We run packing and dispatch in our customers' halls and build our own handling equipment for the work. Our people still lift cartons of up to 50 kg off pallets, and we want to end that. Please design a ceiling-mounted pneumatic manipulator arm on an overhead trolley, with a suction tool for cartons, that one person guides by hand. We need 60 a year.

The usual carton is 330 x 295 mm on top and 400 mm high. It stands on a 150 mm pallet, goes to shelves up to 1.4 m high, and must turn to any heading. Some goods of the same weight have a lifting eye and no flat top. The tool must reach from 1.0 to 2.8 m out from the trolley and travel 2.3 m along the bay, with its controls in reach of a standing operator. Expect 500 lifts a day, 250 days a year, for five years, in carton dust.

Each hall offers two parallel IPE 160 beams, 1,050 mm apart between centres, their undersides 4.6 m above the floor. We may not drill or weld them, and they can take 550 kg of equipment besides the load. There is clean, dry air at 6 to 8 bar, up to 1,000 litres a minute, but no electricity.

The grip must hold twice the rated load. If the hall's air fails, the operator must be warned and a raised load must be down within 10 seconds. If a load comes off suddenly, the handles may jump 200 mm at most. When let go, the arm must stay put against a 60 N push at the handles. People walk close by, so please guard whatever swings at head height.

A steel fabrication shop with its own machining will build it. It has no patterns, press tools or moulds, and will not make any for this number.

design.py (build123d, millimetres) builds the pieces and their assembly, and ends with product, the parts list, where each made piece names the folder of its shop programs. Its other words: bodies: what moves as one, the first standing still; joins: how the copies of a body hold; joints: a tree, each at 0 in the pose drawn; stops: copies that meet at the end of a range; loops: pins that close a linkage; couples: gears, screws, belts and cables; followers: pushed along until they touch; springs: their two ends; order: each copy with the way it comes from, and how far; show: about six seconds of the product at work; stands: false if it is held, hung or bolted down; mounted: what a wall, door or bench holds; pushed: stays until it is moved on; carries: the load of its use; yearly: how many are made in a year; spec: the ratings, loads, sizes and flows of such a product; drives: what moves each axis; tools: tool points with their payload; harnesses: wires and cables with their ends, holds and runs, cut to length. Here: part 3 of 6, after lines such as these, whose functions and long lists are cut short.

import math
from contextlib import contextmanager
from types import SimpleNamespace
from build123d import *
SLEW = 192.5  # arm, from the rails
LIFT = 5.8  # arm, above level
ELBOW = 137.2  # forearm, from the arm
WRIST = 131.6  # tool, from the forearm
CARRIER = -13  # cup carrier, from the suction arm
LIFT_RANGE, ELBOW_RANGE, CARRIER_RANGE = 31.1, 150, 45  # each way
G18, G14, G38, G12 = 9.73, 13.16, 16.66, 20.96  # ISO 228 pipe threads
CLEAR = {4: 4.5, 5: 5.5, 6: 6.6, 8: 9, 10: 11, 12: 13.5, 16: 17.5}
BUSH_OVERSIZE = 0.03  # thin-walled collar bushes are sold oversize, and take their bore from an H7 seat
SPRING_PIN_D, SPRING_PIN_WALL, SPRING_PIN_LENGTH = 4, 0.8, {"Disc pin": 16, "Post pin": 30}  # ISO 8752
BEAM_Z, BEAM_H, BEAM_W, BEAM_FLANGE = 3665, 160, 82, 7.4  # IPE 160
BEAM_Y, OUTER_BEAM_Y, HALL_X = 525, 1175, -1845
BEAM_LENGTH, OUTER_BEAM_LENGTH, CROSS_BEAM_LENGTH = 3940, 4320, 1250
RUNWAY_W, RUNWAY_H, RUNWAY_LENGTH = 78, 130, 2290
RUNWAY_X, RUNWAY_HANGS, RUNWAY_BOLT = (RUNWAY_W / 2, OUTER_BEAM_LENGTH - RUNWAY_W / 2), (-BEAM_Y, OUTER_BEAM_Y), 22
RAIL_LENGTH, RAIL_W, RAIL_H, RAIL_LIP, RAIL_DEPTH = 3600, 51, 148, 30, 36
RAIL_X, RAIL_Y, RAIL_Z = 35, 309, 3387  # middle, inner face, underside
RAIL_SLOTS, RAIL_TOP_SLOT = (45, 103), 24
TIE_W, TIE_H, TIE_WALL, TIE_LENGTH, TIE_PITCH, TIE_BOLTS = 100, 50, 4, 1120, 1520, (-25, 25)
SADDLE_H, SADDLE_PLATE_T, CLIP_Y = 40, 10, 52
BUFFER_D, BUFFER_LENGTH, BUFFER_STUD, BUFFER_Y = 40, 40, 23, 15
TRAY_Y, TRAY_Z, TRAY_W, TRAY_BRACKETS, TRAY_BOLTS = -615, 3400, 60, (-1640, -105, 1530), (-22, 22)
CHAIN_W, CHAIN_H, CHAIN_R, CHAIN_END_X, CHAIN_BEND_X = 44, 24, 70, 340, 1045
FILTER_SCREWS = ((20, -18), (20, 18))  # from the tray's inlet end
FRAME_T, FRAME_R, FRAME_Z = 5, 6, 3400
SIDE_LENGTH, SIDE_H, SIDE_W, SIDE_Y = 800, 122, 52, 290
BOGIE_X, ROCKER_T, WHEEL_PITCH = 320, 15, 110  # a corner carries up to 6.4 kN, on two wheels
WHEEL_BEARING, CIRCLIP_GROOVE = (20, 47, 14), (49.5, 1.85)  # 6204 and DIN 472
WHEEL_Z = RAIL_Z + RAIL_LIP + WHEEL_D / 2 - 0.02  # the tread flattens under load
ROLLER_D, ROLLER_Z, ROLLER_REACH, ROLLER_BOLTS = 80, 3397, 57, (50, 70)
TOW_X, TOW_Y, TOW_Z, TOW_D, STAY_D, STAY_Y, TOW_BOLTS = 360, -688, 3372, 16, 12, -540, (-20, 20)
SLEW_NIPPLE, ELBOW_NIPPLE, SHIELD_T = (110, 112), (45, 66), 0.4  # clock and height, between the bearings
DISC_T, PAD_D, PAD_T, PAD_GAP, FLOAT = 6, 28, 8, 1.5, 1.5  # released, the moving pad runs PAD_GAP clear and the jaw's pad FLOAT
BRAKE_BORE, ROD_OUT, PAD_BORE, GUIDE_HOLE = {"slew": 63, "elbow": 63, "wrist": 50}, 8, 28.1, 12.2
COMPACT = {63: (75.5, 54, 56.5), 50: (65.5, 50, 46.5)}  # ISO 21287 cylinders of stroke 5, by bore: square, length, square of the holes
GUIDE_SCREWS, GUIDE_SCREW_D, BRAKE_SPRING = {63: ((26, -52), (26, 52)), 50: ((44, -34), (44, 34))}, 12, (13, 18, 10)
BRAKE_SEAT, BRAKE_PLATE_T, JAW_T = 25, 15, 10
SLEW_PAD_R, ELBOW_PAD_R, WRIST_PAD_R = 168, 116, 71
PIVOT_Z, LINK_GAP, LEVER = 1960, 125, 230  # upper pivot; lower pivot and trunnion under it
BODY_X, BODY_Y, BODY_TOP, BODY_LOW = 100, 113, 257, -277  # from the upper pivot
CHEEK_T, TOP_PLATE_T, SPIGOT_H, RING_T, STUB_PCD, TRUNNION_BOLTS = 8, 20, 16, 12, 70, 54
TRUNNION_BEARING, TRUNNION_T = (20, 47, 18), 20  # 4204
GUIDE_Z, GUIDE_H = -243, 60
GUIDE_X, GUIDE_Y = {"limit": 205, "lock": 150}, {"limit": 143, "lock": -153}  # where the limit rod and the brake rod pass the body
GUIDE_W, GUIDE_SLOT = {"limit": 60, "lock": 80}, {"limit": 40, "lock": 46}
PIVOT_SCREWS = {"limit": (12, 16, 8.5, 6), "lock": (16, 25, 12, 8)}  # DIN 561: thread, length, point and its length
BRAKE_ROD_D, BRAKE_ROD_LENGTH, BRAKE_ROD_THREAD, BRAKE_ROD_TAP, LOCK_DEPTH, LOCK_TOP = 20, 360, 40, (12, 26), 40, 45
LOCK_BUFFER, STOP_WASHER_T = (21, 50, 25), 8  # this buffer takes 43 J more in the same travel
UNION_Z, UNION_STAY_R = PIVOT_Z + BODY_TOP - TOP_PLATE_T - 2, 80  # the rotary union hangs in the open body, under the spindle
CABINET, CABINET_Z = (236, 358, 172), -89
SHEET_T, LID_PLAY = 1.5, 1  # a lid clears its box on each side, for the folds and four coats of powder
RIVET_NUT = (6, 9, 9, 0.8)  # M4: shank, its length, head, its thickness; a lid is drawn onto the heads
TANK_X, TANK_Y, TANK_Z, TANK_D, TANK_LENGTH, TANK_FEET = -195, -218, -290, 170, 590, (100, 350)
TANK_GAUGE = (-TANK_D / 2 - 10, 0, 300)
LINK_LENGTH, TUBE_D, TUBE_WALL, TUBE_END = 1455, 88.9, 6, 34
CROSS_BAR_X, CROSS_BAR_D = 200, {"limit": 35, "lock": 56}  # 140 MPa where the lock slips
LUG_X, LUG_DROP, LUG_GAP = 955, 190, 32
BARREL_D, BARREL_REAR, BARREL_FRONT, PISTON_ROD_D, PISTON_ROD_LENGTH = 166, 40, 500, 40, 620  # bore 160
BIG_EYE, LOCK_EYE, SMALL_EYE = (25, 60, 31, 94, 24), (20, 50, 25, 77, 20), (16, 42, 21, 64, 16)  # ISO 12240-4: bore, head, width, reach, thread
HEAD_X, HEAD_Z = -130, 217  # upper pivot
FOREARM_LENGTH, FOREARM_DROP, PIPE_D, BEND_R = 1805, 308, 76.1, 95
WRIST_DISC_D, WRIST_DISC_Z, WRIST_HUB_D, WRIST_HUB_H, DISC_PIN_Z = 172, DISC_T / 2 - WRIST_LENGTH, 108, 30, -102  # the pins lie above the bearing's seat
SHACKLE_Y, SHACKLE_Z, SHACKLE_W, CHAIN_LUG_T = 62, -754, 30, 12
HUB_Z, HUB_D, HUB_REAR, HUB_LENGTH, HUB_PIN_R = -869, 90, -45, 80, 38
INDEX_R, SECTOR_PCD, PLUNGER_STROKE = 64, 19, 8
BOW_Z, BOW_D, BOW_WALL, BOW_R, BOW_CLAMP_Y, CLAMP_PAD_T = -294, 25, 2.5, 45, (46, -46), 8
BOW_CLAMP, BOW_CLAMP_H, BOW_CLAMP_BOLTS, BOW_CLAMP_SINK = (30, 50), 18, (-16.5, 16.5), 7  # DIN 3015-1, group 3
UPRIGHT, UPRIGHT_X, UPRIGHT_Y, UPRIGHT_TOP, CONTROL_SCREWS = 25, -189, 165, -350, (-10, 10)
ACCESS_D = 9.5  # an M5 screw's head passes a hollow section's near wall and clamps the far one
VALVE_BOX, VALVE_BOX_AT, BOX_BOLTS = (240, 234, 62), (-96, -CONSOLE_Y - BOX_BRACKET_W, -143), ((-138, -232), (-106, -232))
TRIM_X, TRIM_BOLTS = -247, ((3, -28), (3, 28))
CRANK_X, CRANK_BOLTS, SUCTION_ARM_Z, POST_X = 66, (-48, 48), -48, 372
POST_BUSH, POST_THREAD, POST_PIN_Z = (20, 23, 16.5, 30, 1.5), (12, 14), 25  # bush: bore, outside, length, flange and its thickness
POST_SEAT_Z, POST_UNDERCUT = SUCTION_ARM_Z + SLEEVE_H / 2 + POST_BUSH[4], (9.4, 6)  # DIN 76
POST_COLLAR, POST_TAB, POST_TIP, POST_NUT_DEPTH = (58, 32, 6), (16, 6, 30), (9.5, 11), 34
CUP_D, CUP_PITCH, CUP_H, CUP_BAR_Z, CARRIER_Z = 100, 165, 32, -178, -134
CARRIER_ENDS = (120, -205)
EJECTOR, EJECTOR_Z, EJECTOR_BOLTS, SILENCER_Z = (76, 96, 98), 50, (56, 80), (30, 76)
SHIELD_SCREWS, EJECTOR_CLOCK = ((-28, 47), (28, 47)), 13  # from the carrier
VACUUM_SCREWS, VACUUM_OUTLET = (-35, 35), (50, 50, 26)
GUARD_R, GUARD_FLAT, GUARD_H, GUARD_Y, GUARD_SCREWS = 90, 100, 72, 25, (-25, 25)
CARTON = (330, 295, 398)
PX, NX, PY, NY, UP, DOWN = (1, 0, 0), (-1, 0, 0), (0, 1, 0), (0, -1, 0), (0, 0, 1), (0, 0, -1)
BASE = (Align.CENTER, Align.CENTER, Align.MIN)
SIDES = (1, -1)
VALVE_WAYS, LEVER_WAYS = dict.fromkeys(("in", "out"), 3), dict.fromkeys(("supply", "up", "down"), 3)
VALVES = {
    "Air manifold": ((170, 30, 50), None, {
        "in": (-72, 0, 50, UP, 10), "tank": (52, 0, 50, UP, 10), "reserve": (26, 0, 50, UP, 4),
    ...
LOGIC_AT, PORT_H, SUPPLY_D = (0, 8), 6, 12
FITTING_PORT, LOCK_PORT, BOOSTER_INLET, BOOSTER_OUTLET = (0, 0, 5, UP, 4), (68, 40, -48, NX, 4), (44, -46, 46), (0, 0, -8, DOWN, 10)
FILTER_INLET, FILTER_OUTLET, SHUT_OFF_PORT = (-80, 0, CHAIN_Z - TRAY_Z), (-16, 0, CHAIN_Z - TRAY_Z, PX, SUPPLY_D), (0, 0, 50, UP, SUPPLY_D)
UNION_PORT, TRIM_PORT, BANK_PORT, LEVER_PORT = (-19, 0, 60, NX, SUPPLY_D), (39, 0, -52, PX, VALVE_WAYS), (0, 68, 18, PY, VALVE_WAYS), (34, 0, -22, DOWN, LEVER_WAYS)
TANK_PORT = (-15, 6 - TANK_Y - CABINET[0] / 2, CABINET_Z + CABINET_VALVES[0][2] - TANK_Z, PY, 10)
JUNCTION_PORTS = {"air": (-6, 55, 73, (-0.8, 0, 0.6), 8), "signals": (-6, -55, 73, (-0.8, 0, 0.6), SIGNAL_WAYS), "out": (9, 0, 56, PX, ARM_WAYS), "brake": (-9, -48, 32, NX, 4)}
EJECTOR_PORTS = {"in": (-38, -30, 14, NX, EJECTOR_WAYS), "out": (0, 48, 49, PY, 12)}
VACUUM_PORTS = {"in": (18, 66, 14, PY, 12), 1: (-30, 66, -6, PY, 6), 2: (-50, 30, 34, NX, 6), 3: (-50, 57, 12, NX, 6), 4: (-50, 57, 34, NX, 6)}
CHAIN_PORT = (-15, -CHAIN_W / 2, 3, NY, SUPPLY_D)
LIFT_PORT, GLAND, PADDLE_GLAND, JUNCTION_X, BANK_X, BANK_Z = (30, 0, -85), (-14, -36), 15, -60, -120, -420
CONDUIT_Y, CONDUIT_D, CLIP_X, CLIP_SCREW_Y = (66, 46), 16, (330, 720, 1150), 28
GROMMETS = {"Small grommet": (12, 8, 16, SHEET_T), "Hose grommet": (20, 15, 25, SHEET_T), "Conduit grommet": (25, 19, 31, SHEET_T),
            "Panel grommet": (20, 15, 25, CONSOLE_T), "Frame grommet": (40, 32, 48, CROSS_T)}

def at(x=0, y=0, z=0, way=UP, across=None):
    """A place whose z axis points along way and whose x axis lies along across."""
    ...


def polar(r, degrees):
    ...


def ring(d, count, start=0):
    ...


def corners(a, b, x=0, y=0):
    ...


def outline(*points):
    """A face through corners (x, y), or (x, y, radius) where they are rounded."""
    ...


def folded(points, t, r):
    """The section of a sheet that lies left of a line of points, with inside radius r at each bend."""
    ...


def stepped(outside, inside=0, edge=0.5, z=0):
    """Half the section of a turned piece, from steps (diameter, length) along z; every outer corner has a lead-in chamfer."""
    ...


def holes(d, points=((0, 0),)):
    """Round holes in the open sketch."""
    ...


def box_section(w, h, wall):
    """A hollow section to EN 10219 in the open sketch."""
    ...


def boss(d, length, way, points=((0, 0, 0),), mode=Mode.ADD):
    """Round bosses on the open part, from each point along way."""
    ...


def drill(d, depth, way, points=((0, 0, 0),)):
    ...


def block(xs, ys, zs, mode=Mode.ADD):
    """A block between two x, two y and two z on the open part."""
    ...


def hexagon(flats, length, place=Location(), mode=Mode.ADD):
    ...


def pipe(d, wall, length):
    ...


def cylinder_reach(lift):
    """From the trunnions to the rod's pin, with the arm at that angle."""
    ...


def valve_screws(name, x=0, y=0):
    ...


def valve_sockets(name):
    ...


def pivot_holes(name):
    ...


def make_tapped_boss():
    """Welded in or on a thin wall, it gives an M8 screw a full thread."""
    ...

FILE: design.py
def make_post_nut():
    """Drawn up on the post's shoulder and then pinned, it carries the head on the upper bush's flange, and the ejector on itself."""
    height = EJECTOR_Z - 14 - POST_SEAT_Z
    with BuildPart() as part:
        revolve(stepped([(68, 16), (55, height - 16)]), Axis.Z)
        drill(POST_THREAD[0], POST_NUT_DEPTH, UP)
        drill(6, 12, DOWN, [(s * 18, 0, height) for s in SIDES])
        drill(SPRING_PIN_D, 60, PY, [(0, -30, POST_PIN_Z)])
    return part.part


def make_ejector_plate():
    with BuildPart() as part:
        with BuildSketch():
            RectangleRounded(EJECTOR[0] + 6, EJECTOR[1] + 10, 5)
            holes(CLEAR[6], [(s * 18, 0) for s in SIDES] + corners(*EJECTOR_BOLTS))
        extrude(amount=6)
    return part.part


def make_head_shield():
    with BuildPart() as part:
        with BuildSketch():
            add(outline((-EJECTOR[1] / 2, 0, 4), (152, 0, 4), (152, EJECTOR[2] - 4, 4), (-EJECTOR[1] / 2, EJECTOR[2] - 4, 4)))
            holes(CLEAR[6], SHIELD_SCREWS)
        extrude(amount=3)
    return part.part


def make_guard_bracket():
    half = GUARD_R - SHEET_T
    with BuildPart() as part:
        extrude(Plane.XZ * folded([(-half, 48), (-half, 0), (half, 0), (half, 48)], 4, 4), GUARD_FLAT / 2, both=True)
        drill(CLEAR[6], 4, UP, [(s * 22, -GUARD_Y, 0) for s in SIDES])
        drill(4, 2 * half, PX, [(-half, y, 36) for y in GUARD_SCREWS])
    return part.part


def make_guard_half():
    with BuildPart() as part:
        with BuildSketch():
            SlotCenterToCenter(GUARD_FLAT, 2 * GUARD_R, rotation=90)
            SlotCenterToCenter(GUARD_FLAT, 2 * (GUARD_R - SHEET_T), rotation=90, mode=Mode.SUBTRACT)
            split(bisect_by=Plane.ZX)
        extrude(amount=GUARD_H)
        drill(CLEAR[4], 2 * GUARD_R, PX, [(-GUARD_R, GUARD_SCREWS[1], 14)])
    return part.part


def make_guard_top():
    with BuildPart() as part:
        with BuildSketch():
            SlotCenterToCenter(GUARD_FLAT, 2 * GUARD_R + 8, rotation=90)
        extrude(amount=SHEET_T)
    return part.part


def make_carrier_beam():
    with BuildPart() as part:
        with BuildSketch(Plane.YZ.offset(CARRIER_ENDS[1])):
            box_section(40, 40, 3)
        extrude(amount=CARRIER_ENDS[0] - CARRIER_ENDS[1])
        drill(CLEAR[5], 20, PY, [(x, 0, 0) for x in VACUUM_SCREWS])
        drill(ACCESS_D, 20, NY, [(x, 0, 0) for x in VACUUM_SCREWS])
    return part.part


def make_cup_slider():
    with BuildPart() as part:
        with BuildSketch(Plane.YZ):
            box_section(50, 50, 4)
        extrude(amount=24, both=True)
        drill(CLEAR[8], 4, DOWN, [(0, 0, 25)])
    return part.part


def make_slider_boss():
    return make_tapped_boss()


def make_cup_bar():
    with BuildPart() as part:
        Box(30, CUP_PITCH + 32, 20, align=BASE)
        drill(G14, 20, UP, [(0, s * CUP_PITCH / 2, 0) for s in SIDES])  # G1/4: the cup below, its elbow above
    return part.part



FLATS = {4: 7, 5: 8, 6: 10, 8: 13, 10: 16, 12: 18, 16: 24, 20: 30}
BOLT_HEAD = {6: 4, 8: 5.3, 10: 6.4, 12: 7.5, 16: 10}
CAP_HEAD = {4: (7, 3), 5: (8.5, 4), 6: (10, 5), 8: (13, 6), 10: (16, 8), 12: (18, 10), 16: (24, 14), 20: (30, 17)}
BUTTON_HEAD = {4: (7.6, 2.2, 2.5), 5: (9.5, 2.75, 3), 6: (10.5, 3.3, 4), 8: (14, 4.4, 5)}
NUT_H = {4: 3.2, 5: 4.7, 6: 5.2, 8: 6.8, 10: 8.4, 12: 10.8, 16: 14.8}
LOCK_NUTS = {8: (6.4, 9.5), 10: (8, 11.9), 12: (10.4, 14.9), 16: (14.1, 19.1), 20: (16.9, 22.8)}  # ISO 7040: thread, overall
WASHERS = {8: (8.4, 16, 1.6), 10: (10.5, 20, 2), 20: (21, 37, 3)}


def make_fastener(name):
    standard, size = name.split()
    d, length = (*map(float, size.lstrip("M").split("x")), 0)[:2]
    with BuildPart() as part:
        if standard == "ISO2338":
            revolve(stepped([(d, length)]), Axis.Z)
        elif standard == "ISO7089":
            add(make_ring(*WASHERS[d]))
        elif length:
            boss(d, length, DOWN)
        if standard == "ISO4017":
            hexagon(FLATS[d], BOLT_HEAD[d])
        elif standard == "ISO4762":
            boss(CAP_HEAD[d][0], d, UP)
            hexagon(CAP_HEAD[d][1], d, Pos(0, 0, 0.45 * d), Mode.SUBTRACT)
        elif standard == "ISO7380":
            across, high, key = BUTTON_HEAD[d]
            revolve(Plane.XZ * outline((0, 0), (across / 2, 0), (across / 2, 0.3 * high), (0.7 * key, high), (0, high)), Axis.Z)
            hexagon(key, high, Pos(0, 0, 0.4 * high), Mode.SUBTRACT)
        elif standard == "ISO4026":
            hexagon(d / 2, d, Pos(0, 0, -0.4 * d), Mode.SUBTRACT)
        elif standard in ("ISO4032", "ISO4035", "ISO10511"):
            hexagon(FLATS[d], d / 2 if standard == "ISO4035" else NUT_H[d])
            if standard == "ISO10511":
                boss(0.9 * FLATS[d], NUT_H[d] + max(1.8, 0.3 * d), UP)
            drill(d, 2 * d, UP)
        elif standard == "ISO7040":
            hexagon(FLATS[d], LOCK_NUTS[d][0])
            boss(0.9 * FLATS[d], LOCK_NUTS[d][1], UP)
            drill(d, 2 * d, UP)
    return part.part


def make_ring(bore, outside, length):
    """Washers, spacers, sleeves, needle bearings."""
    return pipe(outside, (outside - bore) / 2, length)


def make_flanged_bush(bore, outside, length, rim, rim_t):
    with BuildPart() as part:
        revolve(stepped([(rim, rim_t), (outside + BUSH_OVERSIZE, length - rim_t)], bore, edge=0), Axis.Z)
    return part.part


def make_spring_pin(name):
    """As it sits in the plain drilled hole that it grips."""
    length = SPRING_PIN_LENGTH[name]
    with BuildPart() as part:
        boss(SPRING_PIN_D, length, DOWN)
        chamfer(part.edges().filter_by(GeomType.CIRCLE), 0.75, SPRING_PIN_WALL / 2)
        drill(SPRING_PIN_D - 2 * SPRING_PIN_WALL, length, DOWN)
        block((-0.24, 0.24), (-SPRING_PIN_D, 0), (-length, 0), Mode.SUBTRACT)
    return part.part


def make_post_bush():
    bore, outside, length, rim, t = POST_BUSH
    with BuildPart() as part:
        revolve(Plane.XZ * outline((bore / 2, t - length), (outside / 2 - 0.7, t - length), (outside / 2, t - length + 1.2), (outside / 2, 0), (rim / 2, 0),
                                   (rim / 2, t, 0.3), (bore / 2 + 0.45, t), (bore / 2, t - 0.45)), Axis.Z)
    return part.part


def make_grease_nipple():
    with BuildPart() as part:
        revolve(stepped([(6, 8.5), (4.5, 3.5), (6.5, 4)], edge=0, z=-5.5), Axis.Z)
        hexagon(7, 3)
    return part.part


def make_bore_circlip():
    r = CIRCLIP_GROOVE[0] / 2
    with BuildPart() as part:
        with BuildSketch():
            Circle(r)
            holes(2 * r - 7, [(0, -0.9)])
            with Locations(*[(s * 6.2, 4.8 - r) for s in SIDES]):
                Circle(2.6)
                Circle(1.25, mode=Mode.SUBTRACT)
            Rectangle(7.3, 2 * r, align=(Align.CENTER, Align.MAX), mode=Mode.SUBTRACT)
        extrude(amount=1.75)
    return part.part


def make_grommet(hole, bore, outside, panel):
    with BuildPart() as part:
        revolve(stepped([(outside, 2), (hole, panel), (outside, 2)], bore, edge=0, z=-panel - 2), Axis.Z)
        fillet(part.edges().filter_by(GeomType.CIRCLE).group_by(SortBy.RADIUS)[-1], 0.8)
    return part.part


def make_panel_nut(d, flats):
    with BuildPart() as part:
        hexagon(flats, 3.5)
        drill(d, 4, UP)
    return part.part


def make_rivet_nut():
    shank, length, head, thick = RIVET_NUT
    with BuildPart() as part:
        revolve(stepped([(shank, length), (head, thick)], 4, edge=0, z=-length), Axis.Z)
    return part.part


def make_beam(length, runways=()):
    with BuildPart() as part:
        block((0, length), (-2.5, 2.5), (0, BEAM_H))
        for z in (0, BEAM_H - BEAM_FLANGE):
            block((0, length), (-BEAM_W / 2, BEAM_W / 2), (z, z + BEAM_FLANGE))
        for x in runways:
            drill(CLEAR[10], BEAM_FLANGE, UP, [(x, s * RUNWAY_BOLT, 0) for s in SIDES])
    return part.part


RUNWAY_HOLES = [(0, y + s * RUNWAY_BOLT, 0) for y in RUNWAY_HANGS for s in SIDES]


def make_runway():
    with BuildPart() as part:
        with BuildSketch(Plane.XZ.offset(BEAM_Y + 60 - RUNWAY_LENGTH)):
            Rectangle(RUNWAY_W, RUNWAY_H, align=(Align.CENTER, Align.MAX))
            with Locations((0, -RUNWAY_H + 45), (0, -48)):
                Rectangle(RUNWAY_W - 16, 72, mode=Mode.SUBTRACT)
            with Locations((0, -RUNWAY_H)):
                Rectangle(20, 20, mode=Mode.SUBTRACT)
            with Locations(*[(s * RUNWAY_W / 2, -z) for s in SIDES for z in range(20, RUNWAY_H - 10, 23)]):
                Rectangle(9, 9, mode=Mode.SUBTRACT)
        extrude(amount=RUNWAY_LENGTH)
        drill(10, 12, DOWN, RUNWAY_HOLES)
    return part.part

def make_beam_clamp():
    """It stands on its heel and its nose, hollow between them, so the bolt squeezes a flange of any rolled thickness."""
    edge, heel = BEAM_W / 2, CLIP_Y + 13
    with BuildPart() as part:
        extrude(Plane.YZ * outline((edge + 2, 4), (heel, 4), (heel, 0), (heel + 7, 0), (heel + 7, 20), (34, 20), (26, 14), (26, BEAM_FLANGE),
                                   (36, BEAM_FLANGE), (edge + 2, BEAM_FLANGE + 2)), 40, both=True)
        drill(10, 20, UP, [(0, CLIP_Y, 0)])
    return part.part


def make_slot_nut(length, width, height, d, xs=(0,)):
    with BuildPart() as part:
        Box(length, width, height, align=BASE)
        drill(d, height, UP, [(x, 0, 0) for x in xs])
    return part.part


def make_buffer():
    with BuildPart() as part:
        revolve(stepped([(8, BUFFER_STUD), (BUFFER_D, BUFFER_LENGTH)], z=-BUFFER_STUD), Axis.Z)
    return part.part


def make_energy_chain():
    """Lower run from the fixed end, bend, upper run back to the moving end."""
    run, pitch = CHAIN_BEND_X - CHAIN_END_X, 26
    links = [Pos(x, 0, z) for x in range(14, run, pitch) for z in (0, 2 * CHAIN_R)]
    links += [Pos(run, 0, CHAIN_R) * Rot(0, a, 0) * Pos(0, 0, CHAIN_R) for a in range(10, 180, 20)]
    with BuildPart() as part:
        with BuildSketch(*[Plane.XZ.offset(y) for y in (-CHAIN_W / 2, CHAIN_W / 2 - 4)]):
            with Locations((0, CHAIN_R)):
                SlotCenterToCenter(2 * run, 2 * CHAIN_R + CHAIN_H)
                SlotCenterToCenter(2 * run, 2 * CHAIN_R - CHAIN_H, mode=Mode.SUBTRACT)
            split(bisect_by=Plane.YZ)
        extrude(amount=4)
        with Locations(*[link * Pos(0, 0, s * 9) for link in links for s in SIDES]):
            Box(16, CHAIN_W - 8, 3)
    return part.part


def make_chain_end(moving=False):
    """The fixed bracket grips the hose; the moving one has an elbow union toward the tow arm."""
    with BuildPart() as part:
        block((-30, 0), (-CHAIN_W / 2, CHAIN_W / 2), (-CHAIN_H / 2, CHAIN_H / 2))
        port(*CHAIN_PORT) if moving else drill(SUPPLY_D, 30, NX)
        drill(5, 14, UP, [(-15, s * 15, -CHAIN_H / 2) for s in SIDES])
    return part.part


def make_conduit_clip():
    with BuildPart() as part:
        block((-7, 7), (CLIP_SCREW_Y - 6, CONDUIT_Y[1]), (0, 4))
        block((-7, 7), (CONDUIT_Y[1] - 11, CONDUIT_Y[0] + 11), (0, CONDUIT_D + 5))
        drill(CONDUIT_D, 14, PX, [(-7, y, CONDUIT_D / 2 + 2) for y in CONDUIT_Y])
        drill(CLEAR[4], 4, UP, [(0, CLIP_SCREW_Y, 0)])
    return part.part


def clip_seat(d):
    return 0, d + 2, d / 2 + 1.5


def make_p_clip(d):
    """Its screw is at the origin; the bundle runs along x."""
    _, y, z = clip_seat(d)
    with BuildPart() as part:
        block((-6, 6), (-6, y), (0, 3))
        boss(2 * z, 12, PX, [(-6, y, z)])
        drill(d, 12, PX, [(-6, y, z)])
        drill(CLEAR[4], 3, UP)
    return part.part


def make_roller_fork():
    with BuildPart() as part:
        Box(66, 86, 3, align=BASE)
        for y in (-19, 16):
            extrude(Plane.XZ.offset(y) * outline((-26, 3), (26, 3), (10, ROLLER_REACH + 11, 9), (-10, ROLLER_REACH + 11, 9)), 3)
        boss(10, 46, PY, [(0, -23, ROLLER_REACH)])
        drill(CLEAR[6], 3, UP, [(*p, 0) for p in corners(*ROLLER_BOLTS)])
    return part.part


def make_guide_roller():
    with BuildPart() as part:
        revolve(stepped([(24, 1.8), (ROLLER_D, 28), (24, 1.8)], 10.1, edge=3, z=-15.8), Axis.Z)
    return part.part


def ball_track(bore, outside, width, play=0):
    """Where the two rings of a ball bearing meet: the balls stand in a groove of the inner one."""
    d = bore + 0.32 * (outside - bore) + play
    return [(d, (width + play) / 3), (d - 4, (width - 2 * play) / 3), (d, (width + play) / 3)]


def make_inner_ring(bore, outside, width):
    with BuildPart() as part:
        revolve(stepped([(outside, width)], bore), Axis.Z)
        revolve(stepped(ball_track(bore, outside, width), edge=0), Axis.Z, mode=Mode.INTERSECT)
    return part.part


def make_outer_ring(bore, outside, width):
    with BuildPart() as part:
        revolve(stepped([(outside, width)], bore), Axis.Z)
        revolve(stepped(ball_track(bore, outside, width, 0.06), edge=0), Axis.Z, mode=Mode.SUBTRACT)
    return part.part


def raceway(bore, outside, cup, z):
    return outside / 2 - (outside - bore) * (0.19 - 0.13 * z / cup)


def make_taper_cup(bore, outside, width, cup):
    with BuildPart() as part:
        revolve(Plane.XZ * outline((outside / 2 - 1, 0), (outside / 2, 1), (outside / 2, cup), *[(raceway(bore, outside, cup, z), z) for z in (cup, 0)]), Axis.Z)
    return part.part


def make_taper_cone(bore, outside, width, cup):
    rollers = [(raceway(bore, outside, cup, z) - 0.03, z) for z in (2, cup - 1)]
    with BuildPart() as part:
        revolve(Plane.XZ * outline((bore / 2, 0), (bore / 2 + 4, 0), *rollers, (bore / 2 + 10, width), (bore / 2 + 1, width), (bore / 2, width - 1)), Axis.Z)
    return part.part


def make_shaft_seal(bore, outside, width):
    r, rim = bore / 2, outside / 2
    with BuildPart() as part:
        revolve(Plane.XZ * outline((r + 1, 0), (rim, 0), (rim, width), (rim - 2, width), (rim - 2, 2), (r + 3, 2), (r + 3, width - 2), (r, width - 2), (r, width - 4)), Axis.Z)
    return part.part


def make_bearing_shield(bore, outside, width, cup):
    """Clamped on the cone; its lip runs on the face of the cup."""
    line = [(bore / 2 + 0.1, 0), (outside / 2 - 5, 0), (outside / 2 - 1, cup - width + 0.05)]
    with BuildPart() as part:
        revolve(Plane.XZ * folded(line, SHIELD_T, 1), Axis.Z)
    return part.part


def make_shaft_nut(d, outside, height):
    with BuildPart() as part:
        revolve(stepped([(outside, height)], d, edge=1), Axis.Z)
        with PolarLocations(outside / 2, 4):
            Box(6, 7, height, align=BASE, mode=Mode.SUBTRACT)
    return part.part


def port(x, y, z, way, tube):
    """A push-in port on the open part, or a multi-way coupling with a socket for each of its ways."""
    sizes = list(tube.values()) if isinstance(tube, dict) else []
    circle = (sum(sorted(sizes)[-2:]) / 2 + 1.5) / math.sin(math.pi / len(sizes)) if sizes else 0
    boss(circle + max(sizes) + 4 if sizes else tube + 6, PORT_H + 2, way, [tuple(Vector(x, y, z) - Vector(way) * 2)])
    for d, p in zip(sizes, ring(circle, len(sizes))):
        drill(d, PORT_H, way, [tuple((at(x, y, z, way) * Pos(*p, 2)).position)])


def make_union_rotor():
    with BuildPart() as part:
        revolve(stepped([(G38, 10), (20, 20), (28, 10), (20, 20)], 9, z=-10), Axis.Z)
        hexagon(24, 10)
        drill(9, 10, UP)
    return part.part


def make_union_body():
    with BuildPart() as part:
        boss(40, 62, UP, [(0, 0, 10.1)])
        block((0, UNION_STAY_R + 4), (-8, 8), (11, 14))
        block((UNION_STAY_R - 5, UNION_STAY_R + 4), (-3.5, 3.5), (11, 14), Mode.SUBTRACT)
        drill(20.06, 50.1, UP)
        drill(28.06, 10.1, UP, [(0, 0, 19.95)])
        port(*UNION_PORT)
        drill(10, UNION_PORT[2] + 6, UP)
        drill(7.8, 30, UNION_PORT[3], [(0, 0, UNION_PORT[2])])
    return part.part


def make_push_in_elbow(thread, tube):
    """The tube leaves along x, at the place that elbow_mouth gives."""
    reach, _, high = elbow_mouth(tube)
    with BuildPart() as part:
        boss(thread, 7, DOWN)
        hexagon(round(thread + 3.5), 5)
        boss(tube + 5, high + tube / 2 + 4, UP)
        boss(tube + 6, reach, PX, [(0, 0, high)])
        drill(tube - 2.5, high + 8, UP, [(0, 0, -7)])
        drill(0.65 * tube, reach, PX, [(0, 0, high)])
    return part.part


def elbow_mouth(tube):
    return 12 + 1.5 * tube, 0, 9 + tube / 2


def brake_port(bore):
    return COMPACT[bore][0] / 2, 0, 8.2 - COMPACT[bore][1]


def make_brake_cylinder(bore):
    """Held by M6 screws through its four holes; the M8 threads at their ends stay unused."""
    square, length, pitch = COMPACT[bore]
    with BuildPart() as part:
        with BuildSketch():
            RectangleRounded(square, square, 7)
            holes(6.8, corners(pitch, pitch))
        extrude(amount=-length)
        drill(16.06, 40, DOWN)
        drill(G18, 8, NX, [brake_port(bore)])
    return part.part


def make_brake_fitting():
    with BuildPart() as part:
        boss(G18, 6, DOWN)
        hexagon(13, 5)
        port(*FITTING_PORT)
        drill(2.5, 20, UP, [(0, 0, -6)])
    return part.part


def make_brake_piston():
    with BuildPart() as part:
        boss(16, 40 + ROD_OUT, UP, [(0, 0, -40)])
        drill(10, 16, DOWN, [(0, 0, ROD_OUT)])
    return part.part


def make_guide_screw():
    shoulder = BRAKE_SPRING[2] + BRAKE_PLATE_T
    with BuildPart() as part:
        revolve(stepped([(10, 16), (GUIDE_SCREW_D, shoulder), (18, 9)], edge=0.3, z=-shoulder - 16), Axis.Z)
        hexagon(6, 5, Pos(0, 0, 4), Mode.SUBTRACT)
    return part.part


def make_brake_pad():
    with BuildPart() as part:
        revolve(stepped([(10, 9), (PAD_D, PAD_T)], z=-9), Axis.Z)
    return part.part


def make_cylinder_barrel():
    end, shoulder = BODY_Y - CHEEK_T, BODY_Y - CHEEK_T - TRUNNION_BEARING[2] - 0.5
    floor = cylinder_reach(-LIFT_RANGE) - BIG_EYE[3] - PISTON_ROD_LENGTH  # the piston rests here at the bottom of the lift
    with BuildPart() as part:
        for d, x, length in ((BARREL_D, -BARREL_REAR, 100), (BARREL_D - 2, 60, BARREL_FRONT - 100), (BARREL_D, BARREL_FRONT - 40, 40), (64, BARREL_FRONT, 30)):
            boss(d, length, PX, [(x, 0, 0)])
        boss(16, 8, PX, [(BARREL_FRONT, *p) for p in ring(132, 4, 45)])
        boss(27, 2 * shoulder, PY, [(0, -shoulder, 0)])
        boss(TRUNNION_BEARING[0], 2 * end, PY, [(0, -end, 0)])
        boss(28, 20, UP, [LIFT_PORT])
        drill(G38, 12, UP, [LIFT_PORT])
        drill(PISTON_ROD_D + 0.08, BARREL_FRONT, PX, [(floor, 0, 0)])
        for s in SIDES:
            drill(8, 17, (0, -s, 0), [(0, s * end, 0)])
    return part.part


def make_piston_rod():
    with BuildPart() as part:
        boss(PISTON_ROD_D, PISTON_ROD_LENGTH, DOWN)
        boss(BIG_EYE[4], 36, UP)
    return part.part


def make_eye_body(bore, head, width, reach, thread):
    with BuildPart() as part:
        boss(head, 0.7 * width, PY, [(0, -0.35 * width, 0)])
        block((-0.6 * thread, 0.6 * thread), (-0.3 * width, 0.3 * width), (0, -0.8 * head))
        boss(1.25 * thread, reach - 0.7 * head, UP, [(0, 0, -reach)])
        hexagon(1.4 * thread, thread / 2, Pos(0, 0, -reach))
        Sphere(0.87 * bore + 0.03, rotation=(90, 0, 0), mode=Mode.SUBTRACT)
        drill(thread, 1.75 * thread, UP, [(0, 0, -reach)])
    return part.part


def make_eye_ball(bore, head, width, reach, thread):
    with BuildPart() as part:
        Sphere(0.87 * bore, rotation=(90, 0, 0))
        Box(head, width, head, mode=Mode.INTERSECT)
        drill(bore, width, PY, [(0, -width / 2, 0)])
    return part.part


def make_pivot_screw(name):
    """Its head draws up on the fork, and its point leaves the block free."""
    d, length, point, point_length = PIVOT_SCREWS[name]
    with BuildPart() as part:
        revolve(stepped([(point, point_length), (d, length - point_length)], edge=0, z=-length), Axis.Z)
        hexagon({12: 16, 16: 18}[d], 3 + d / 2)
    return part.part


def make_rod_lock():
    """The housing with the jaws swivels in the fork; the spring cylinder that works them stands out in front, over its quick-exhaust valve."""
    half, (x, y, z, _, _) = (GUIDE_SLOT["lock"] - 1) / 2, LOCK_PORT
    with BuildPart() as part:
        block((-25, 48), (-half, half), (-LOCK_DEPTH, LOCK_TOP))
        boss(LOCK_BUFFER[1], 5, UP, [(0, 0, -LOCK_DEPTH)])
        boss(105, 96, PX, [(48, 0, 0)])
        block((x, x + 30), (y - 10, y + 10), (z - 10, -20))
        drill(BRAKE_ROD_D + 0.1, LOCK_DEPTH + LOCK_TOP, DOWN, [(0, 0, LOCK_TOP)])
        pivot_holes("lock")
        port(*LOCK_PORT)
    return part.part


def make_stop_nut():
    with BuildPart() as part:
        revolve(stepped([(34.5, 3), (0.9 * FLATS[16], 17)], edge=0), Axis.Z)
        hexagon(FLATS[16], 15)
        drill(16, 20, UP)
    return part.part


def make_valve(name):
    (length, width, height), knob, ports = VALVES[name]
    with BuildPart() as part:
        Box(length, width, height, align=BASE)
        if knob:
            boss(*knob, UP, [(0, 0, height)])
        for p in ports.values():
            port(*p)
        drill(5, 10, UP, [(*p, 0) for p in valve_screws(name)])
        for seat in valve_sockets(name):
            drill(G38, 12, DOWN, [seat])
    return part.part


def make_port_fitting(d, height, ports):
    """A valve or tee on a G3/8 stud."""
    with BuildPart() as part:
        revolve(stepped([(G38, 9), (20, 6), (d, height - 6)], z=-9), Axis.Z)
        hexagon(22, 6)
        for p in ports.values():
            port(*p)
    return part.part


def make_reservoir():
    r, wall, foot = TANK_D / 2, 2, -TANK_Y - CABINET[0] / 2
    with BuildPart() as part:
        revolve(Plane.XZ * outline((0, 0), (20, 0, 90), (r, 16, 30), (r, TANK_LENGTH - 16, 30), (20, TANK_LENGTH, 90), (0, TANK_LENGTH)), Axis.Z)
        boss(24, foot, PY, [(0, 0, z) for z in TANK_FEET])
        boss(20, TANK_PORT[1], PY, [(TANK_PORT[0], 0, TANK_PORT[2])])
        port(*TANK_PORT)
        boss(26, TANK_LENGTH + 16, UP, [(0, 0, -8)])
        boss(20, 12, PX, [TANK_GAUGE])
        drill(TANK_D - 2 * wall, TANK_LENGTH - 84, UP, [(0, 0, 42)])
        drill(G14, 12, UP, [(0, 0, -8)])
        drill(G14, 12, DOWN, [(0, 0, TANK_LENGTH + 8)])
        drill(G18, 14, PX, [TANK_GAUGE])
        drill(8, TANK_LENGTH, UP)
        drill(8, 13, NY, [(0, foot, z) for z in TANK_FEET])
    return part.part


def make_drain_cock():
    with BuildPart() as part:
        boss(G14, 9, DOWN)
        hexagon(17, 36)
        boss(11, 62, UP)
        boss(8, 14, PX, [(0, 0, 20)])
        block((13, 22), (-3, 3), (10, 34))
    return part.part


def make_safety_valve():
    with BuildPart() as part:
        revolve(stepped([(G14, 9), (16, 34), (4, 6), (12, 4)], z=-9), Axis.Z)
        hexagon(17, 8)
        drill(5, 16, PX, [(-8, 0, 16)])
    return part.part


def make_shut_off_valve():
    with BuildPart() as part:
        revolve(stepped([(G12, 12), (28, 8)], z=-12), Axis.Z)
        block((-24, 24), (-24, 24), (8, SHUT_OFF_PORT[2]))
        boss(36, 22, PY, [(0, 24, 29)])
        block((-5, 5), (46, 60), (9, 49))
        drill(8, 10, PX, [(-5, 53, 29)])  # for a padlock
        boss(20, 40, NY, [(0, -24, 29)])
        port(*SHUT_OFF_PORT)
    return part.part


def make_booster():
    with BuildPart() as part:
        block((-22, 22), (-30, 30), (0, 30))
        boss(76, 120, PY, [(0, -62, 46)])
        boss(82, 14, PY, [(0, 52, 46), (0, -30, 46)])
        boss(52, 72, PY, [(0, 0, 46)])
        boss(10, 6, PY, [(x, 66, 46 + z) for x, z in ring(68, 2, 30)])
        boss(24, 75, UP, [(0, -46, 46)])
        boss(20, 8, DOWN)
        port(*BOOSTER_OUTLET)
        boss(26, 14, NX, [BOOSTER_INLET])
        drill(G38, 12, NX, [BOOSTER_INLET])
        drill(5, 10, UP, [(0, s * 18, 0) for s in SIDES])
    return part.part


def make_filter_regulator():
    """Upright on its foot at the tray's inlet end: knob above, gauge in front, bowl and drain below"""
    x = (FILTER_INLET[0] + FILTER_OUTLET[0]) / 2
    with BuildPart() as part:
        block((x - 32, x + 32), (-32, 32), (-14, 42))
        block((x, 32), (-26, 26), (-8, 0))
        boss(42, 62, UP, [(x, 0, 42)])
        boss(42, 24, NY, [(x, -32, 14)])
        boss(54, 105, DOWN, [(x, 0, -14)])
        boss(14, 125, DOWN, [(x, 0, -14)])
        port(*FILTER_OUTLET)
        drill(G12, 14, PX, [FILTER_INLET])
        drill(5, 8, DOWN, [(*p, 0) for p in FILTER_SCREWS])
    return part.part


def make_junction():
    with BuildPart() as part:
        block((-9, 9), (-63, 63), (0, 75))
        block((-9, 9), (-34, 34), (0, 30), Mode.SUBTRACT)
        for p in JUNCTION_PORTS.values():
            port(*p)
        drill(5, 12, UP, [(0, s * 42, 0) for s in SIDES])
    return part.part


def make_pipe_bend():
    with BuildPart() as part:
        with BuildSketch():
            Circle(PIPE_D / 2)
            holes(PIPE_D - 10)
        revolve(axis=Axis((-BEND_R, 0, 0), NY), revolution_arc=90)
    return part.part


def make_tube_insert(square):
    inside = (UPRIGHT - 4 if square else BOW_D - 2 * BOW_WALL) + 0.08
    with BuildPart() as part:
        with BuildSketch():
            RectangleRounded(inside, inside, 2) if square else Circle(inside / 2)
            holes(8)
        extrude(amount=20)
    return part.part


def make_tube_plug():
    with BuildPart() as part:
        revolve(stepped([(TOW_D - 3.92, 11), (TOW_D, 4)], z=-11), Axis.Z)
    return part.part


def make_square_plug(outside, wall):
    with BuildPart() as part:
        for side, r, length in ((outside, 2 * wall, 4), (outside - 2 * wall + 0.08, wall, -11)):
            with BuildSketch():
                RectangleRounded(side, side, r)
            extrude(amount=length)
    return part.part


def make_door_knob():
    with BuildPart() as part:
        revolve(stepped([(14, 8), (25, 10)], edge=2), Axis.Z)
        drill(5, 10, UP)
    return part.part


def make_hand_grip():
    with BuildPart() as part:
        revolve(stepped([(28, 118)], edge=2), Axis.Z)
        drill(19.4, 114, UP)
    return part.part


def make_clamp_half():
    w, length = BOW_CLAMP
    with BuildPart() as part:
        block((-w / 2, w / 2), (-length / 2, length / 2), (0.3, BOW_CLAMP_H))
        drill(BOW_D, w, PX, [(-w / 2, 0, 0)])
        drill(CLEAR[6], BOW_CLAMP_H, UP, [(0, y, 0) for y in BOW_CLAMP_BOLTS])
        drill(11, BOW_CLAMP_SINK, DOWN, [(0, y, BOW_CLAMP_H) for y in BOW_CLAMP_BOLTS])
    return part.part


def make_legend_plate():
    with BuildPart() as part:
        Box(22, 18, 2, align=BASE)
    return part.part


def make_gauge():
    with BuildPart() as part:
        revolve(stepped([(G18, 12), (44, 22)], z=-12), Axis.Z)
        drill(36, 4, DOWN, [(0, 0, 22)])
    return part.part


def make_gauge_dial():
    with BuildPart() as part:
        boss(36, 1, UP, [(0, 0, 18)])
        boss(6, 3, UP, [(0, 0, 18)])
        extrude(Pos(0, 0, 18) * outline((-1, -1), (1, 1), (-10, 11)), 2.5)
        with Locations((0, 0, 19)), PolarLocations(14.5, 11, -45, 297):
            Box(4, 0.7, 0.6, mode=Mode.SUBTRACT)
    return part.part


def make_panel_knob():
    with BuildPart() as part:
        revolve(stepped([(22, 40), (30, 10), (25, 12)], z=-40), Axis.Z)
        block((-4, 4), (-14, 14), (20, 36))
        block((-14, 14), (0, 33), (0, 2))  # legend plate
        drill(3, 4, UP, [(*p, -40) for p in ring(4.5, len(VALVE_WAYS))])
    return part.part


def make_control_box():
    with BuildPart() as part:
        block((-34, 34), (-34, 34), (-52, -4))
        drill(5, 12, PX, [(-34, y, -10) for y in CONTROL_SCREWS])
        for s in SIDES:
            boss(24, 20, (0, s, 0), [(GLAND[0], s * 34, GLAND[1])])
    return part.part


def make_control_cover():
    with BuildPart() as part:
        with BuildSketch():
            RectangleRounded(68, 68, 4)
        extrude(amount=-4)
        drill(8, 2, DOWN, [(*p, 0) for p in corners(52, 52)])
        block((-23, 5), (10, 29), (0, 2))
        boss(30, 9, UP, [(-9, -6, 0)])
    return part.part


def make_push_button():
    with BuildPart() as part:
        boss(24, 4, UP, [(-9, -6, 9)])
    return part.part


def make_selector_lever():
    with BuildPart() as part:
        boss(28, 14, UP, [(-9, -6, 9)])
        boss(7, 44, (0.8, -0.6, 0), [(-9, -6, 18)])
    return part.part


def make_lever_valve():
    with BuildPart() as part:
        block((-34, 46), (-15, 15), (-22, 0))
        drill(5, 12, PX, [(-34, y, -10) for y in CONTROL_SCREWS])
        boss(12, 24, NY, [(x, -15, -11) for x in (34, -4)])
        boss(14, 20, PY, [(x, 15, -11) for x in (26, 8)])
        boss(22, 12, UP, [(-20, 0, 0)])
        boss(7, 46, UP, [(-20, 0, 0)])
        port(*LEVER_PORT)
    return part.part


def paddle_seam(height):
    return (22, height / 2), (34, 0.2 * height, 25), (34, -0.3 * height, 25), (28, -height / 2)


def make_paddle_base(height):
    with BuildPart() as part:
        extrude(Plane.XZ * outline((0, -height / 2), (0, height / 2), *paddle_seam(height)), 15, both=True)
        for s in SIDES:
            block((-UPRIGHT, 0), (-15, 15), (s * height / 2, s * (height / 2 - 9)))
            boss(22, 24, (0, 0, s), [(PADDLE_GLAND, 0, s * height / 2)])
            boss(20, 2, (0, s, 0), [(PADDLE_GLAND, s * 15, 0)])
        block((-UPRIGHT, 0), (-UPRIGHT / 2, UPRIGHT / 2), (-height, height), Mode.SUBTRACT)
        drill(5, 12, PX, [(0, 0, z) for z in CONTROL_SCREWS])
    return part.part


def make_paddle_cover(height):
    with BuildPart() as part:
        extrude(Plane.XZ * outline((46, -height / 2, 6), (46, height / 2, 6), *paddle_seam(height)), 15, both=True)
    return part.part


def make_paddle_button():
    """On the paddle's inner side, away from the gripping hand."""
    with BuildPart() as part:
        boss(16, 8, NY, [(PADDLE_GLAND, -15, -32)])
    return part.part


def make_trim_regulator():
    with BuildPart() as part:
        with BuildSketch(Plane.YZ):
            with Locations((0, -52)):
                RectangleRounded(84, 72, 5)
        extrude(amount=39, both=True)
        block((-18, 24), (-37, 37), (-17, 0))
        for d, length in ((40, 10), (22, 26)):
            boss(d, length, NX, [(-39, 0, -52)])
        boss(30, 14, NX, [(-65, 0, -52)])
        boss(9, 4, NX, [(-39, y, z) for y, z in corners(66, 54, 0, -52)])
        port(*TRIM_PORT)
        drill(8, 15, DOWN, [(*p, 0) for p in TRIM_BOLTS])
    return part.part


def make_valve_bank():
    with BuildPart() as part:
        block((-18, 18), (-90, 90), (0, 4))
        for y in range(-56, 57, 28):
            block((-16, 16), (y - 12, y + 12), (4, 26))
        port(*BANK_PORT)
        drill(CLEAR[5], 4, UP, [(0, s * 80, 0) for s in SIDES])
    return part.part


def make_chain_sling():
    """A shackle with its screw pin at the origin, three long links, and a hook with a latch."""
    wire, r, pitch, bow = 7, 8.5, 44, SHACKLE_W / 2 - 4
    drop = pitch - 2 * r + wire
    with BuildPart() as part:
        sweep(Pos(bow, 0, 0) * Face(Wire.make_circle(wire / 2)), Wire(chain_link(bow, drop + r - bow).edges().sort_by(Axis.Z)[:3]))
        boss(20, 8, PX, [(s * bow - 4, 0, 0) for s in SIDES])
        boss(10, SHACKLE_W + 2, PX, [(-SHACKLE_W / 2, 0, 0)])
        boss(15, 9, NX, [(-SHACKLE_W / 2, 0, 0)])
        for k in range(1, 4):
            turn = Pos(0, 0, -k * (pitch + 0.4)) * Rot(0, 0, 90 * k)
            sweep(turn * Pos(r, 0, 0) * Face(Wire.make_circle(wire / 2)), turn * chain_link(r, drop))
        top = -4 * (pitch + 0.4) - 3
        with Locations(at(0, 0, top, PY)):
            Torus(12, 4)
        bowl = Wire([Edge.make_line((0, 0, top - 12), (0, 0, top - 55)), Edge.make_three_point_arc((0, 0, top - 55), (-19, 0, top - 74), (-38, 0, top - 55)),
                     Edge.make_line((-38, 0, top - 55), (-38, 0, top - 20))])
        sweep(Pos(0, 0, top - 12) * Face(Wire.make_circle(7)), bowl)
        extrude(Plane.XZ * outline((0, top - 16), (0, top - 18), (-38, top - 27), (-38, top - 25)), 4, both=True)
    return part.part


def chain_link(r, drop):
    return Wire([Edge.make_line((r, 0, 0), (r, 0, -drop)), Edge.make_three_point_arc((r, 0, -drop), (0, 0, -drop - r), (-r, 0, -drop)),
                 Edge.make_line((-r, 0, -drop), (-r, 0, 0)), Edge.make_three_point_arc((-r, 0, 0), (0, 0, r), (r, 0, 0))])


def make_plunger_body():
    with BuildPart() as part:
        boss(16, 10, DOWN)
        hexagon(19, 8)
        boss(15, 22, UP)
        drill(8.04, 32, UP, [(0, 0, -10)])
        drill(12, PLUNGER_STROKE + 3, UP)
    return part.part


def make_plunger_pin():
    with BuildPart() as part:
        revolve(stepped([(8, 18), (11.8, 3), (8, 19), (25, 16)], z=-18), Axis.Z)
    return part.part


def make_star_knob():
    with BuildPart() as part:
        revolve(stepped([(8, 16), (16, 14), (34, 14)], z=-16), Axis.Z)
        drill(12, 14, UP, [(*p, 14) for p in ring(39, 5)])
    return part.part


def make_ejector():
    w, length, h = EJECTOR
    with BuildPart() as part:
        Box(w, length, h, align=BASE)
        drill(6, 12, UP, [(*p, 0) for p in corners(*EJECTOR_BOLTS)])
        drill(6, 14, DOWN, [(s * 22, 0, h) for s in SIDES])
        drill(G38, 12, PY, [(-8, -length / 2, z) for z in SILENCER_Z])
        drill(6, 12, NX, [(w / 2, *p) for p in SHIELD_SCREWS])
        drill(16, 5, NY, [(x, length / 2, z) for x, z in corners(48, 56, 0, h / 2)])
        boss(12, 56, PY, [(0, length / 2, h - 8)])
        revolve(stepped([(12, 10), (40, 22)], edge=1, z=h - 8).moved(Pos(0, length / 2 + 50, 0)), Axis((0, length / 2 + 50, 0), UP))  # its vacuum gauge
        for p in EJECTOR_PORTS.values():
            port(*p)
    return part.part


def make_silencer():
    with BuildPart() as part:
        revolve(stepped([(G38, 10), (26, 12), (43, 14), (40, 130), (43, 14)], edge=1, z=-10), Axis.Z)
    return part.part


def make_vacuum_unit():
    with BuildPart() as part:
        block((-50, 50), (20, 66), (-18, 42))
        drill(5, 12, PY, [(x, 20, 0) for x in VACUUM_SCREWS])
        drill(G38, 12, NX, [VACUUM_OUTLET])
        for p in VACUUM_PORTS.values():
            port(*p)
    return part.part


def make_cup_stem():
    with BuildPart() as part:
        hexagon(17, -6)
        boss(G14, 9.5, UP)
        boss(12, 16, DOWN)
        drill(6, 26, DOWN, [(0, 0, 10)])
    return part.part


def make_suction_cup():
    r = CUP_D / 2
    with BuildPart() as part:
        revolve(Plane.XZ * outline((6, -6), (11, -6), (11, -14), (36, -19), (r, 2 - CUP_H), (r, -CUP_H), (r - 3, -CUP_H), (33, -24), (6, -24)), Axis.Z)
    return part.part


def make_carton():
    with BuildPart() as part:
        Box(*CARTON)
        Box(*[side - 10 for side in CARTON], mode=Mode.SUBTRACT)
    return part.part


# ---------------------------------------------------------------- fitting: each copy's place, body, joins and step

PLACES, BODIES, JOINS, SPRINGS, ORDER, FASTENERS = {}, {}, [], [], [], {}
now = SimpleNamespace(body="track", frame=Location(), steps=ORDER)
KINDS = {"ISO4017": "Hex bolt", "ISO4762": "Cap screw", "ISO7380": "Button screw", "ISO4026": "Set screw", "ISO4032": "Nut", "ISO4035": "Thin nut",
         "ISO7040": "Lock nut", "ISO10511": "Lock nut", "ISO7089": "Washer", "ISO2338": "Dowel", "ROD": "Threaded rod"}


def spot(frame, point=(0, 0, 0)):
    return [round(v, 4) for v in (frame * Pos(*point)).position]


def aim(frame, way=UP):
    return tuple(round(v, 8) for v in (frame * Pos(*way)).position - frame.position)


def on(body, frame=None):
    """What is put next belongs to this body, and is placed in this frame."""
    now.body, now.frame = body, now.frame if frame is None else frame


def copy(piece, place, body=None):
    PLACES.setdefault(piece, []).append(now.frame * place)
    name = f"{piece}-{len(PLACES[piece])}"
    BODIES.setdefault(body or now.body, []).append(name)
    return name


def approach(way, travel):
    """Where a step's copies come from: one way, or a list of moves from their place outward."""
    return {"path": [aim(now.frame, move) for move in way]} if isinstance(way, list) else {"from": aim(now.frame, way), "travel": travel}


def put(piece, place=Location(), way=None, travel=60, **joins):
    """One copy, which comes along its own z unless a way is given; weld=, press= and so on name what it is joined to."""
    name = copy(piece, place)
    now.steps.append({"put": [name], **(approach(way or aim(place), travel) if now.steps else {})})
    for kind, others in joins.items():
        JOINS.extend([name, other, kind] for other in ([others] if isinstance(others, str) else others))
    return name


def unit(parts, place=Location(), way=None, travel=60, moved=Location()):
    """The parts of one bought unit, as {piece: body}, in one step; all but the first lie at moved."""
    names = [copy(piece, place * moved if k else place, body) for k, (piece, body) in enumerate(parts.items())]
    now.steps.append({"put": names, **(approach(way or aim(place), travel) if now.steps else {})})
    return names


def fix(standard, places, onward=None):
    """Screws or nuts, each along its own z; where it is tight, onward gives the rest of the way out from a place's x, y and z."""
    kind, size = standard.split()
    piece, (d, _, length) = f"{KINDS[kind]} {size}", size.lstrip("M").partition("x")
    FASTENERS[piece] = standard
    travel = float(length) if length else 1.5 * float(d) + 4
    return [put(piece, place, onward and [aim(place, (0, 0, travel + 1)), *onward(*place.position)], travel) for place in places]


def on_washers(standard, places):
    """Screws or nuts, each on a plain washer."""
    size = standard.split()[1].partition("x")[0]
    fix("ISO7089 " + size, places)
    fix(standard, [place * Pos(0, 0, WASHERS[int(size[1:])][2]) for place in places])


def bolt(standard, places, grip, heads=None, nuts=None):
    """Bolts with self-locking nuts behind the grip: from M8, where they carry the load, nuts of full height."""
    d = int(standard.split()[1][1:].partition("x")[0])
    fix(standard, places, heads)
    fix(f"{'ISO7040' if d in LOCK_NUTS else 'ISO10511'} M{d}", [place * at(0, 0, -grip, DOWN) for place in places], nuts)


def grommets(wall, ways):
    for name, point, way in ways:
        if name in GROMMETS:
            put(name, at(*point, tuple(-Vector(way))), travel=15, snap=wall)


@contextmanager
def bench(name, way=DOWN, travel=100):
    """What is put inside is built aside, and then fitted as one."""
    outer, step = now.steps, approach(way, travel) if now.steps else {}
    now.steps = []
    yield
    outer += [{"group": name, "steps": now.steps}, {"put": [f"@{name}"], **step}]
    now.steps = outer


def face(y, s=1, x=0, z=0):
    """On the side s, looking outward along y."""
    return at(x, s * y, z, (0, s, 0))


def side_plate(y, t, s):
    """A plate drawn in x and z, between y and y + t on the side s."""
    return at(0, y + t if s > 0 else -y, 0, NY)


def half_turn(s):
    return Rot(0, 0, 90 - 90 * s)


def toward(start, end):
    """In a side view, at start with x toward end."""
    return Pos(start[0], 0, start[1]) * Rot(0, -math.degrees(math.atan2(end[1] - start[1], end[0] - start[0])), 0)


TIP_X, TIP_Z = polar(LINK_LENGTH, LIFT)
BODY = Rot(0, 0, SLEW) * Pos(0, 0, PIVOT_Z)
UPPER = BODY * Rot(0, -LIFT, 0)
LOWER = BODY * Pos(0, 0, -LINK_GAP) * Rot(0, -LIFT, 0)
HEAD = BODY * Pos(TIP_X - HEAD_X, 0, TIP_Z - HEAD_Z)
FOREARM = HEAD * Rot(0, 0, ELBOW)
FLANGE = FOREARM * Pos(FOREARM_LENGTH, 0, -FOREARM_DROP - BEND_R - 10)
TOOL = FLANGE * Rot(0, 0, WRIST)
HUB = TOOL * Pos(0, 0, HUB_Z)
POST = HUB * Pos(POST_X, 0, 0)
CUPS = POST * Rot(0, 0, CARRIER)
ROD_PIN = spot(Rot(0, -LIFT, 0), (LUG_X, 0, -LUG_DROP))[::2]
CYLINDER = BODY * toward((0, -LEVER), ROD_PIN)
RODS = {name: BODY * Pos(0, GUIDE_Y[name], 0) * toward((x, GUIDE_Z), polar(CROSS_BAR_X, LIFT)) * Rot(0, 90, 0) for name, x in GUIDE_X.items()}
CABINET_FRAME = BODY * at(-BODY_X, 0, CABINET_Z, NX, NY)
BOX_FRAME = TOOL * at(*VALVE_BOX_AT, NY)

BRAKES = {
    "slew": BODY * at(-SLEW_PAD_R, 0, BODY_TOP + BRAKE_SEAT, UP, NX),
    "elbow": HEAD * at(-ELBOW_PAD_R, 0, 0, DOWN, NX),
    "wrist": TOOL * Pos(WRIST_PAD_R, 0, WRIST_DISC_Z),
}
CALIPERS = {"slew": "Brake", "elbow": "Brake", "wrist": "Wrist brake"}
RAILS = {s: Pos(RAIL_X, s * RAIL_Y, RAIL_Z) * half_turn(s) for s in SIDES}
BOGIES = [face(SIDE_Y, s, e * BOGIE_X, WHEEL_Z) for s in SIDES for e in SIDES]
WHEELS = [bogie * Pos(e * WHEEL_PITCH / 2, 0, 0) for bogie in BOGIES for e in SIDES]
ROLLERS = [at(e * SIDE_LENGTH / 2, s * (RAIL_Y - ROLLER_D / 2 - 1), ROLLER_Z, (e, 0, 0), (0, e, 0)) for s in SIDES for e in SIDES]
ROLLER_AXLE = at(0, 0, 8 + ROLLER_REACH, PY)


def fit_track():
    ties, tie_z = [RAIL_X + k * TIE_PITCH for k in (-1, 0, 1)], RAIL_Z + RAIL_H
    hangers = [(x, s * BEAM_Y) for x in ties for s in SIDES]
    put("Hall beam", Pos(HALL_X, BEAM_Y, BEAM_Z))
    for y in RUNWAY_HANGS:
        put("Outer hall beam", Pos(HALL_X, y, BEAM_Z))
    put("Hall cross beam", at(HALL_X + BEAM_LENGTH + BEAM_W / 2, BEAM_W / 2 - BEAM_Y, BEAM_Z, UP, PY), PX)
    for x in RUNWAY_X:
        put("Hall runway", Pos(HALL_X + x, 0, BEAM_Z), DOWN)
        fix("ISO4017 M10x20", [Pos(HALL_X + x, y + s * RUNWAY_BOLT, BEAM_Z + BEAM_FLANGE) for y in RUNWAY_HANGS for s in SIDES])
    for k, (x, y) in enumerate(hangers):
        on("track", Pos(x, y, BEAM_Z - SADDLE_H))
        with bench(f"hanger {k + 1}"):
            put("Hanger saddle")
            put("Saddle plate", at(way=DOWN))
            fix("ROD M16x150", [Pos(0, 0, 35)])
            fix("ISO7040 M16", [Pos(0, 0, FRAME_T)])
            fix("ISO4035 M16", [at(0, 0, -SADDLE_PLATE_T, DOWN)])
            fix("ISO4032 M16", [at(0, 0, tie_z + TIE_H + NUT_H[16] - BEAM_Z + SADDLE_H, DOWN)])
        for s in SIDES:
            put("Beam clamp", Pos(0, 0, SADDLE_H) * half_turn(s), (0, s, 0))
        fix("ISO4017 M10x70", [at(0, s * CLIP_Y, -SADDLE_PLATE_T, DOWN) for s in SIDES])  # 20 N m puts 4 kN on each nose
    on("track", Location())
    with bench("track"):
        for s in SIDES:
            on("track", RAILS[s])
            put("Rail")
            for k in (-1, 0, 1):
                put("Tie nut", Pos(k * TIE_PITCH, RAIL_TOP_SLOT, RAIL_H - 18), PX, RAIL_LENGTH / 2 + 60 - k * TIE_PITCH)
        on("track", Location())
        for x in ties:
            put("Cross tie", Pos(x, 0, tie_z + TIE_H / 2))
            for s in SIDES:
                for dx in TIE_BOLTS:
                    put("Tie sleeve", Pos(x + dx, s * (RAIL_Y + RAIL_TOP_SLOT), tie_z + TIE_WALL), (0, s, 0), 260)
                put("Hanger sleeve", Pos(x, s * BEAM_Y, tie_z + TIE_WALL), (0, s, 0))
            on_washers("ISO4017 M10x70", [Pos(x + dx, s * (RAIL_Y + RAIL_TOP_SLOT), tie_z + TIE_H) for dx in TIE_BOLTS for s in SIDES])
        for k, x in enumerate(TRAY_BRACKETS):
            on("track", Pos(RAIL_X + x, -RAIL_Y - RAIL_W, 0))
            for z in RAIL_SLOTS:
                put("Side nut", at(-15, 3, RAIL_Z + z, PY), PX, RAIL_LENGTH / 2 + 60 - x)
            with bench(f"tray bracket {k + 1}", NY):
                bracket = put("Tray bracket", Pos(0, 0, TRAY_Z - FRAME_T))
                put("Tray gusset", at(25, -FRAME_T, TRAY_Z, NX, NY), UP, weld=bracket)
            fix("ISO4762 M8x14", [at(-15, -FRAME_T, RAIL_Z + z, NY) for z in RAIL_SLOTS])
        on("track", Location())
        put("Chain tray", Pos(RAIL_X, TRAY_Y, TRAY_Z))
        bolt("ISO7380 M6x16", [Pos(RAIL_X + x + dx, TRAY_Y, TRAY_Z + 2) for x in TRAY_BRACKETS for dx in TRAY_BOLTS], 2 + FRAME_T)
        inlet = Pos(RAIL_X - RAIL_LENGTH / 2, TRAY_Y, TRAY_Z)
        put("Filter regulator", inlet, NX)
        fix("ISO7380 M5x10", [inlet * Pos(*p, 2) for p in FILTER_SCREWS])
        put("Shut-off valve", inlet * at(*FILTER_INLET, NX, NY))
    fix("ISO7040 M16", [at(x, y, tie_z, DOWN) for x, y in hangers])
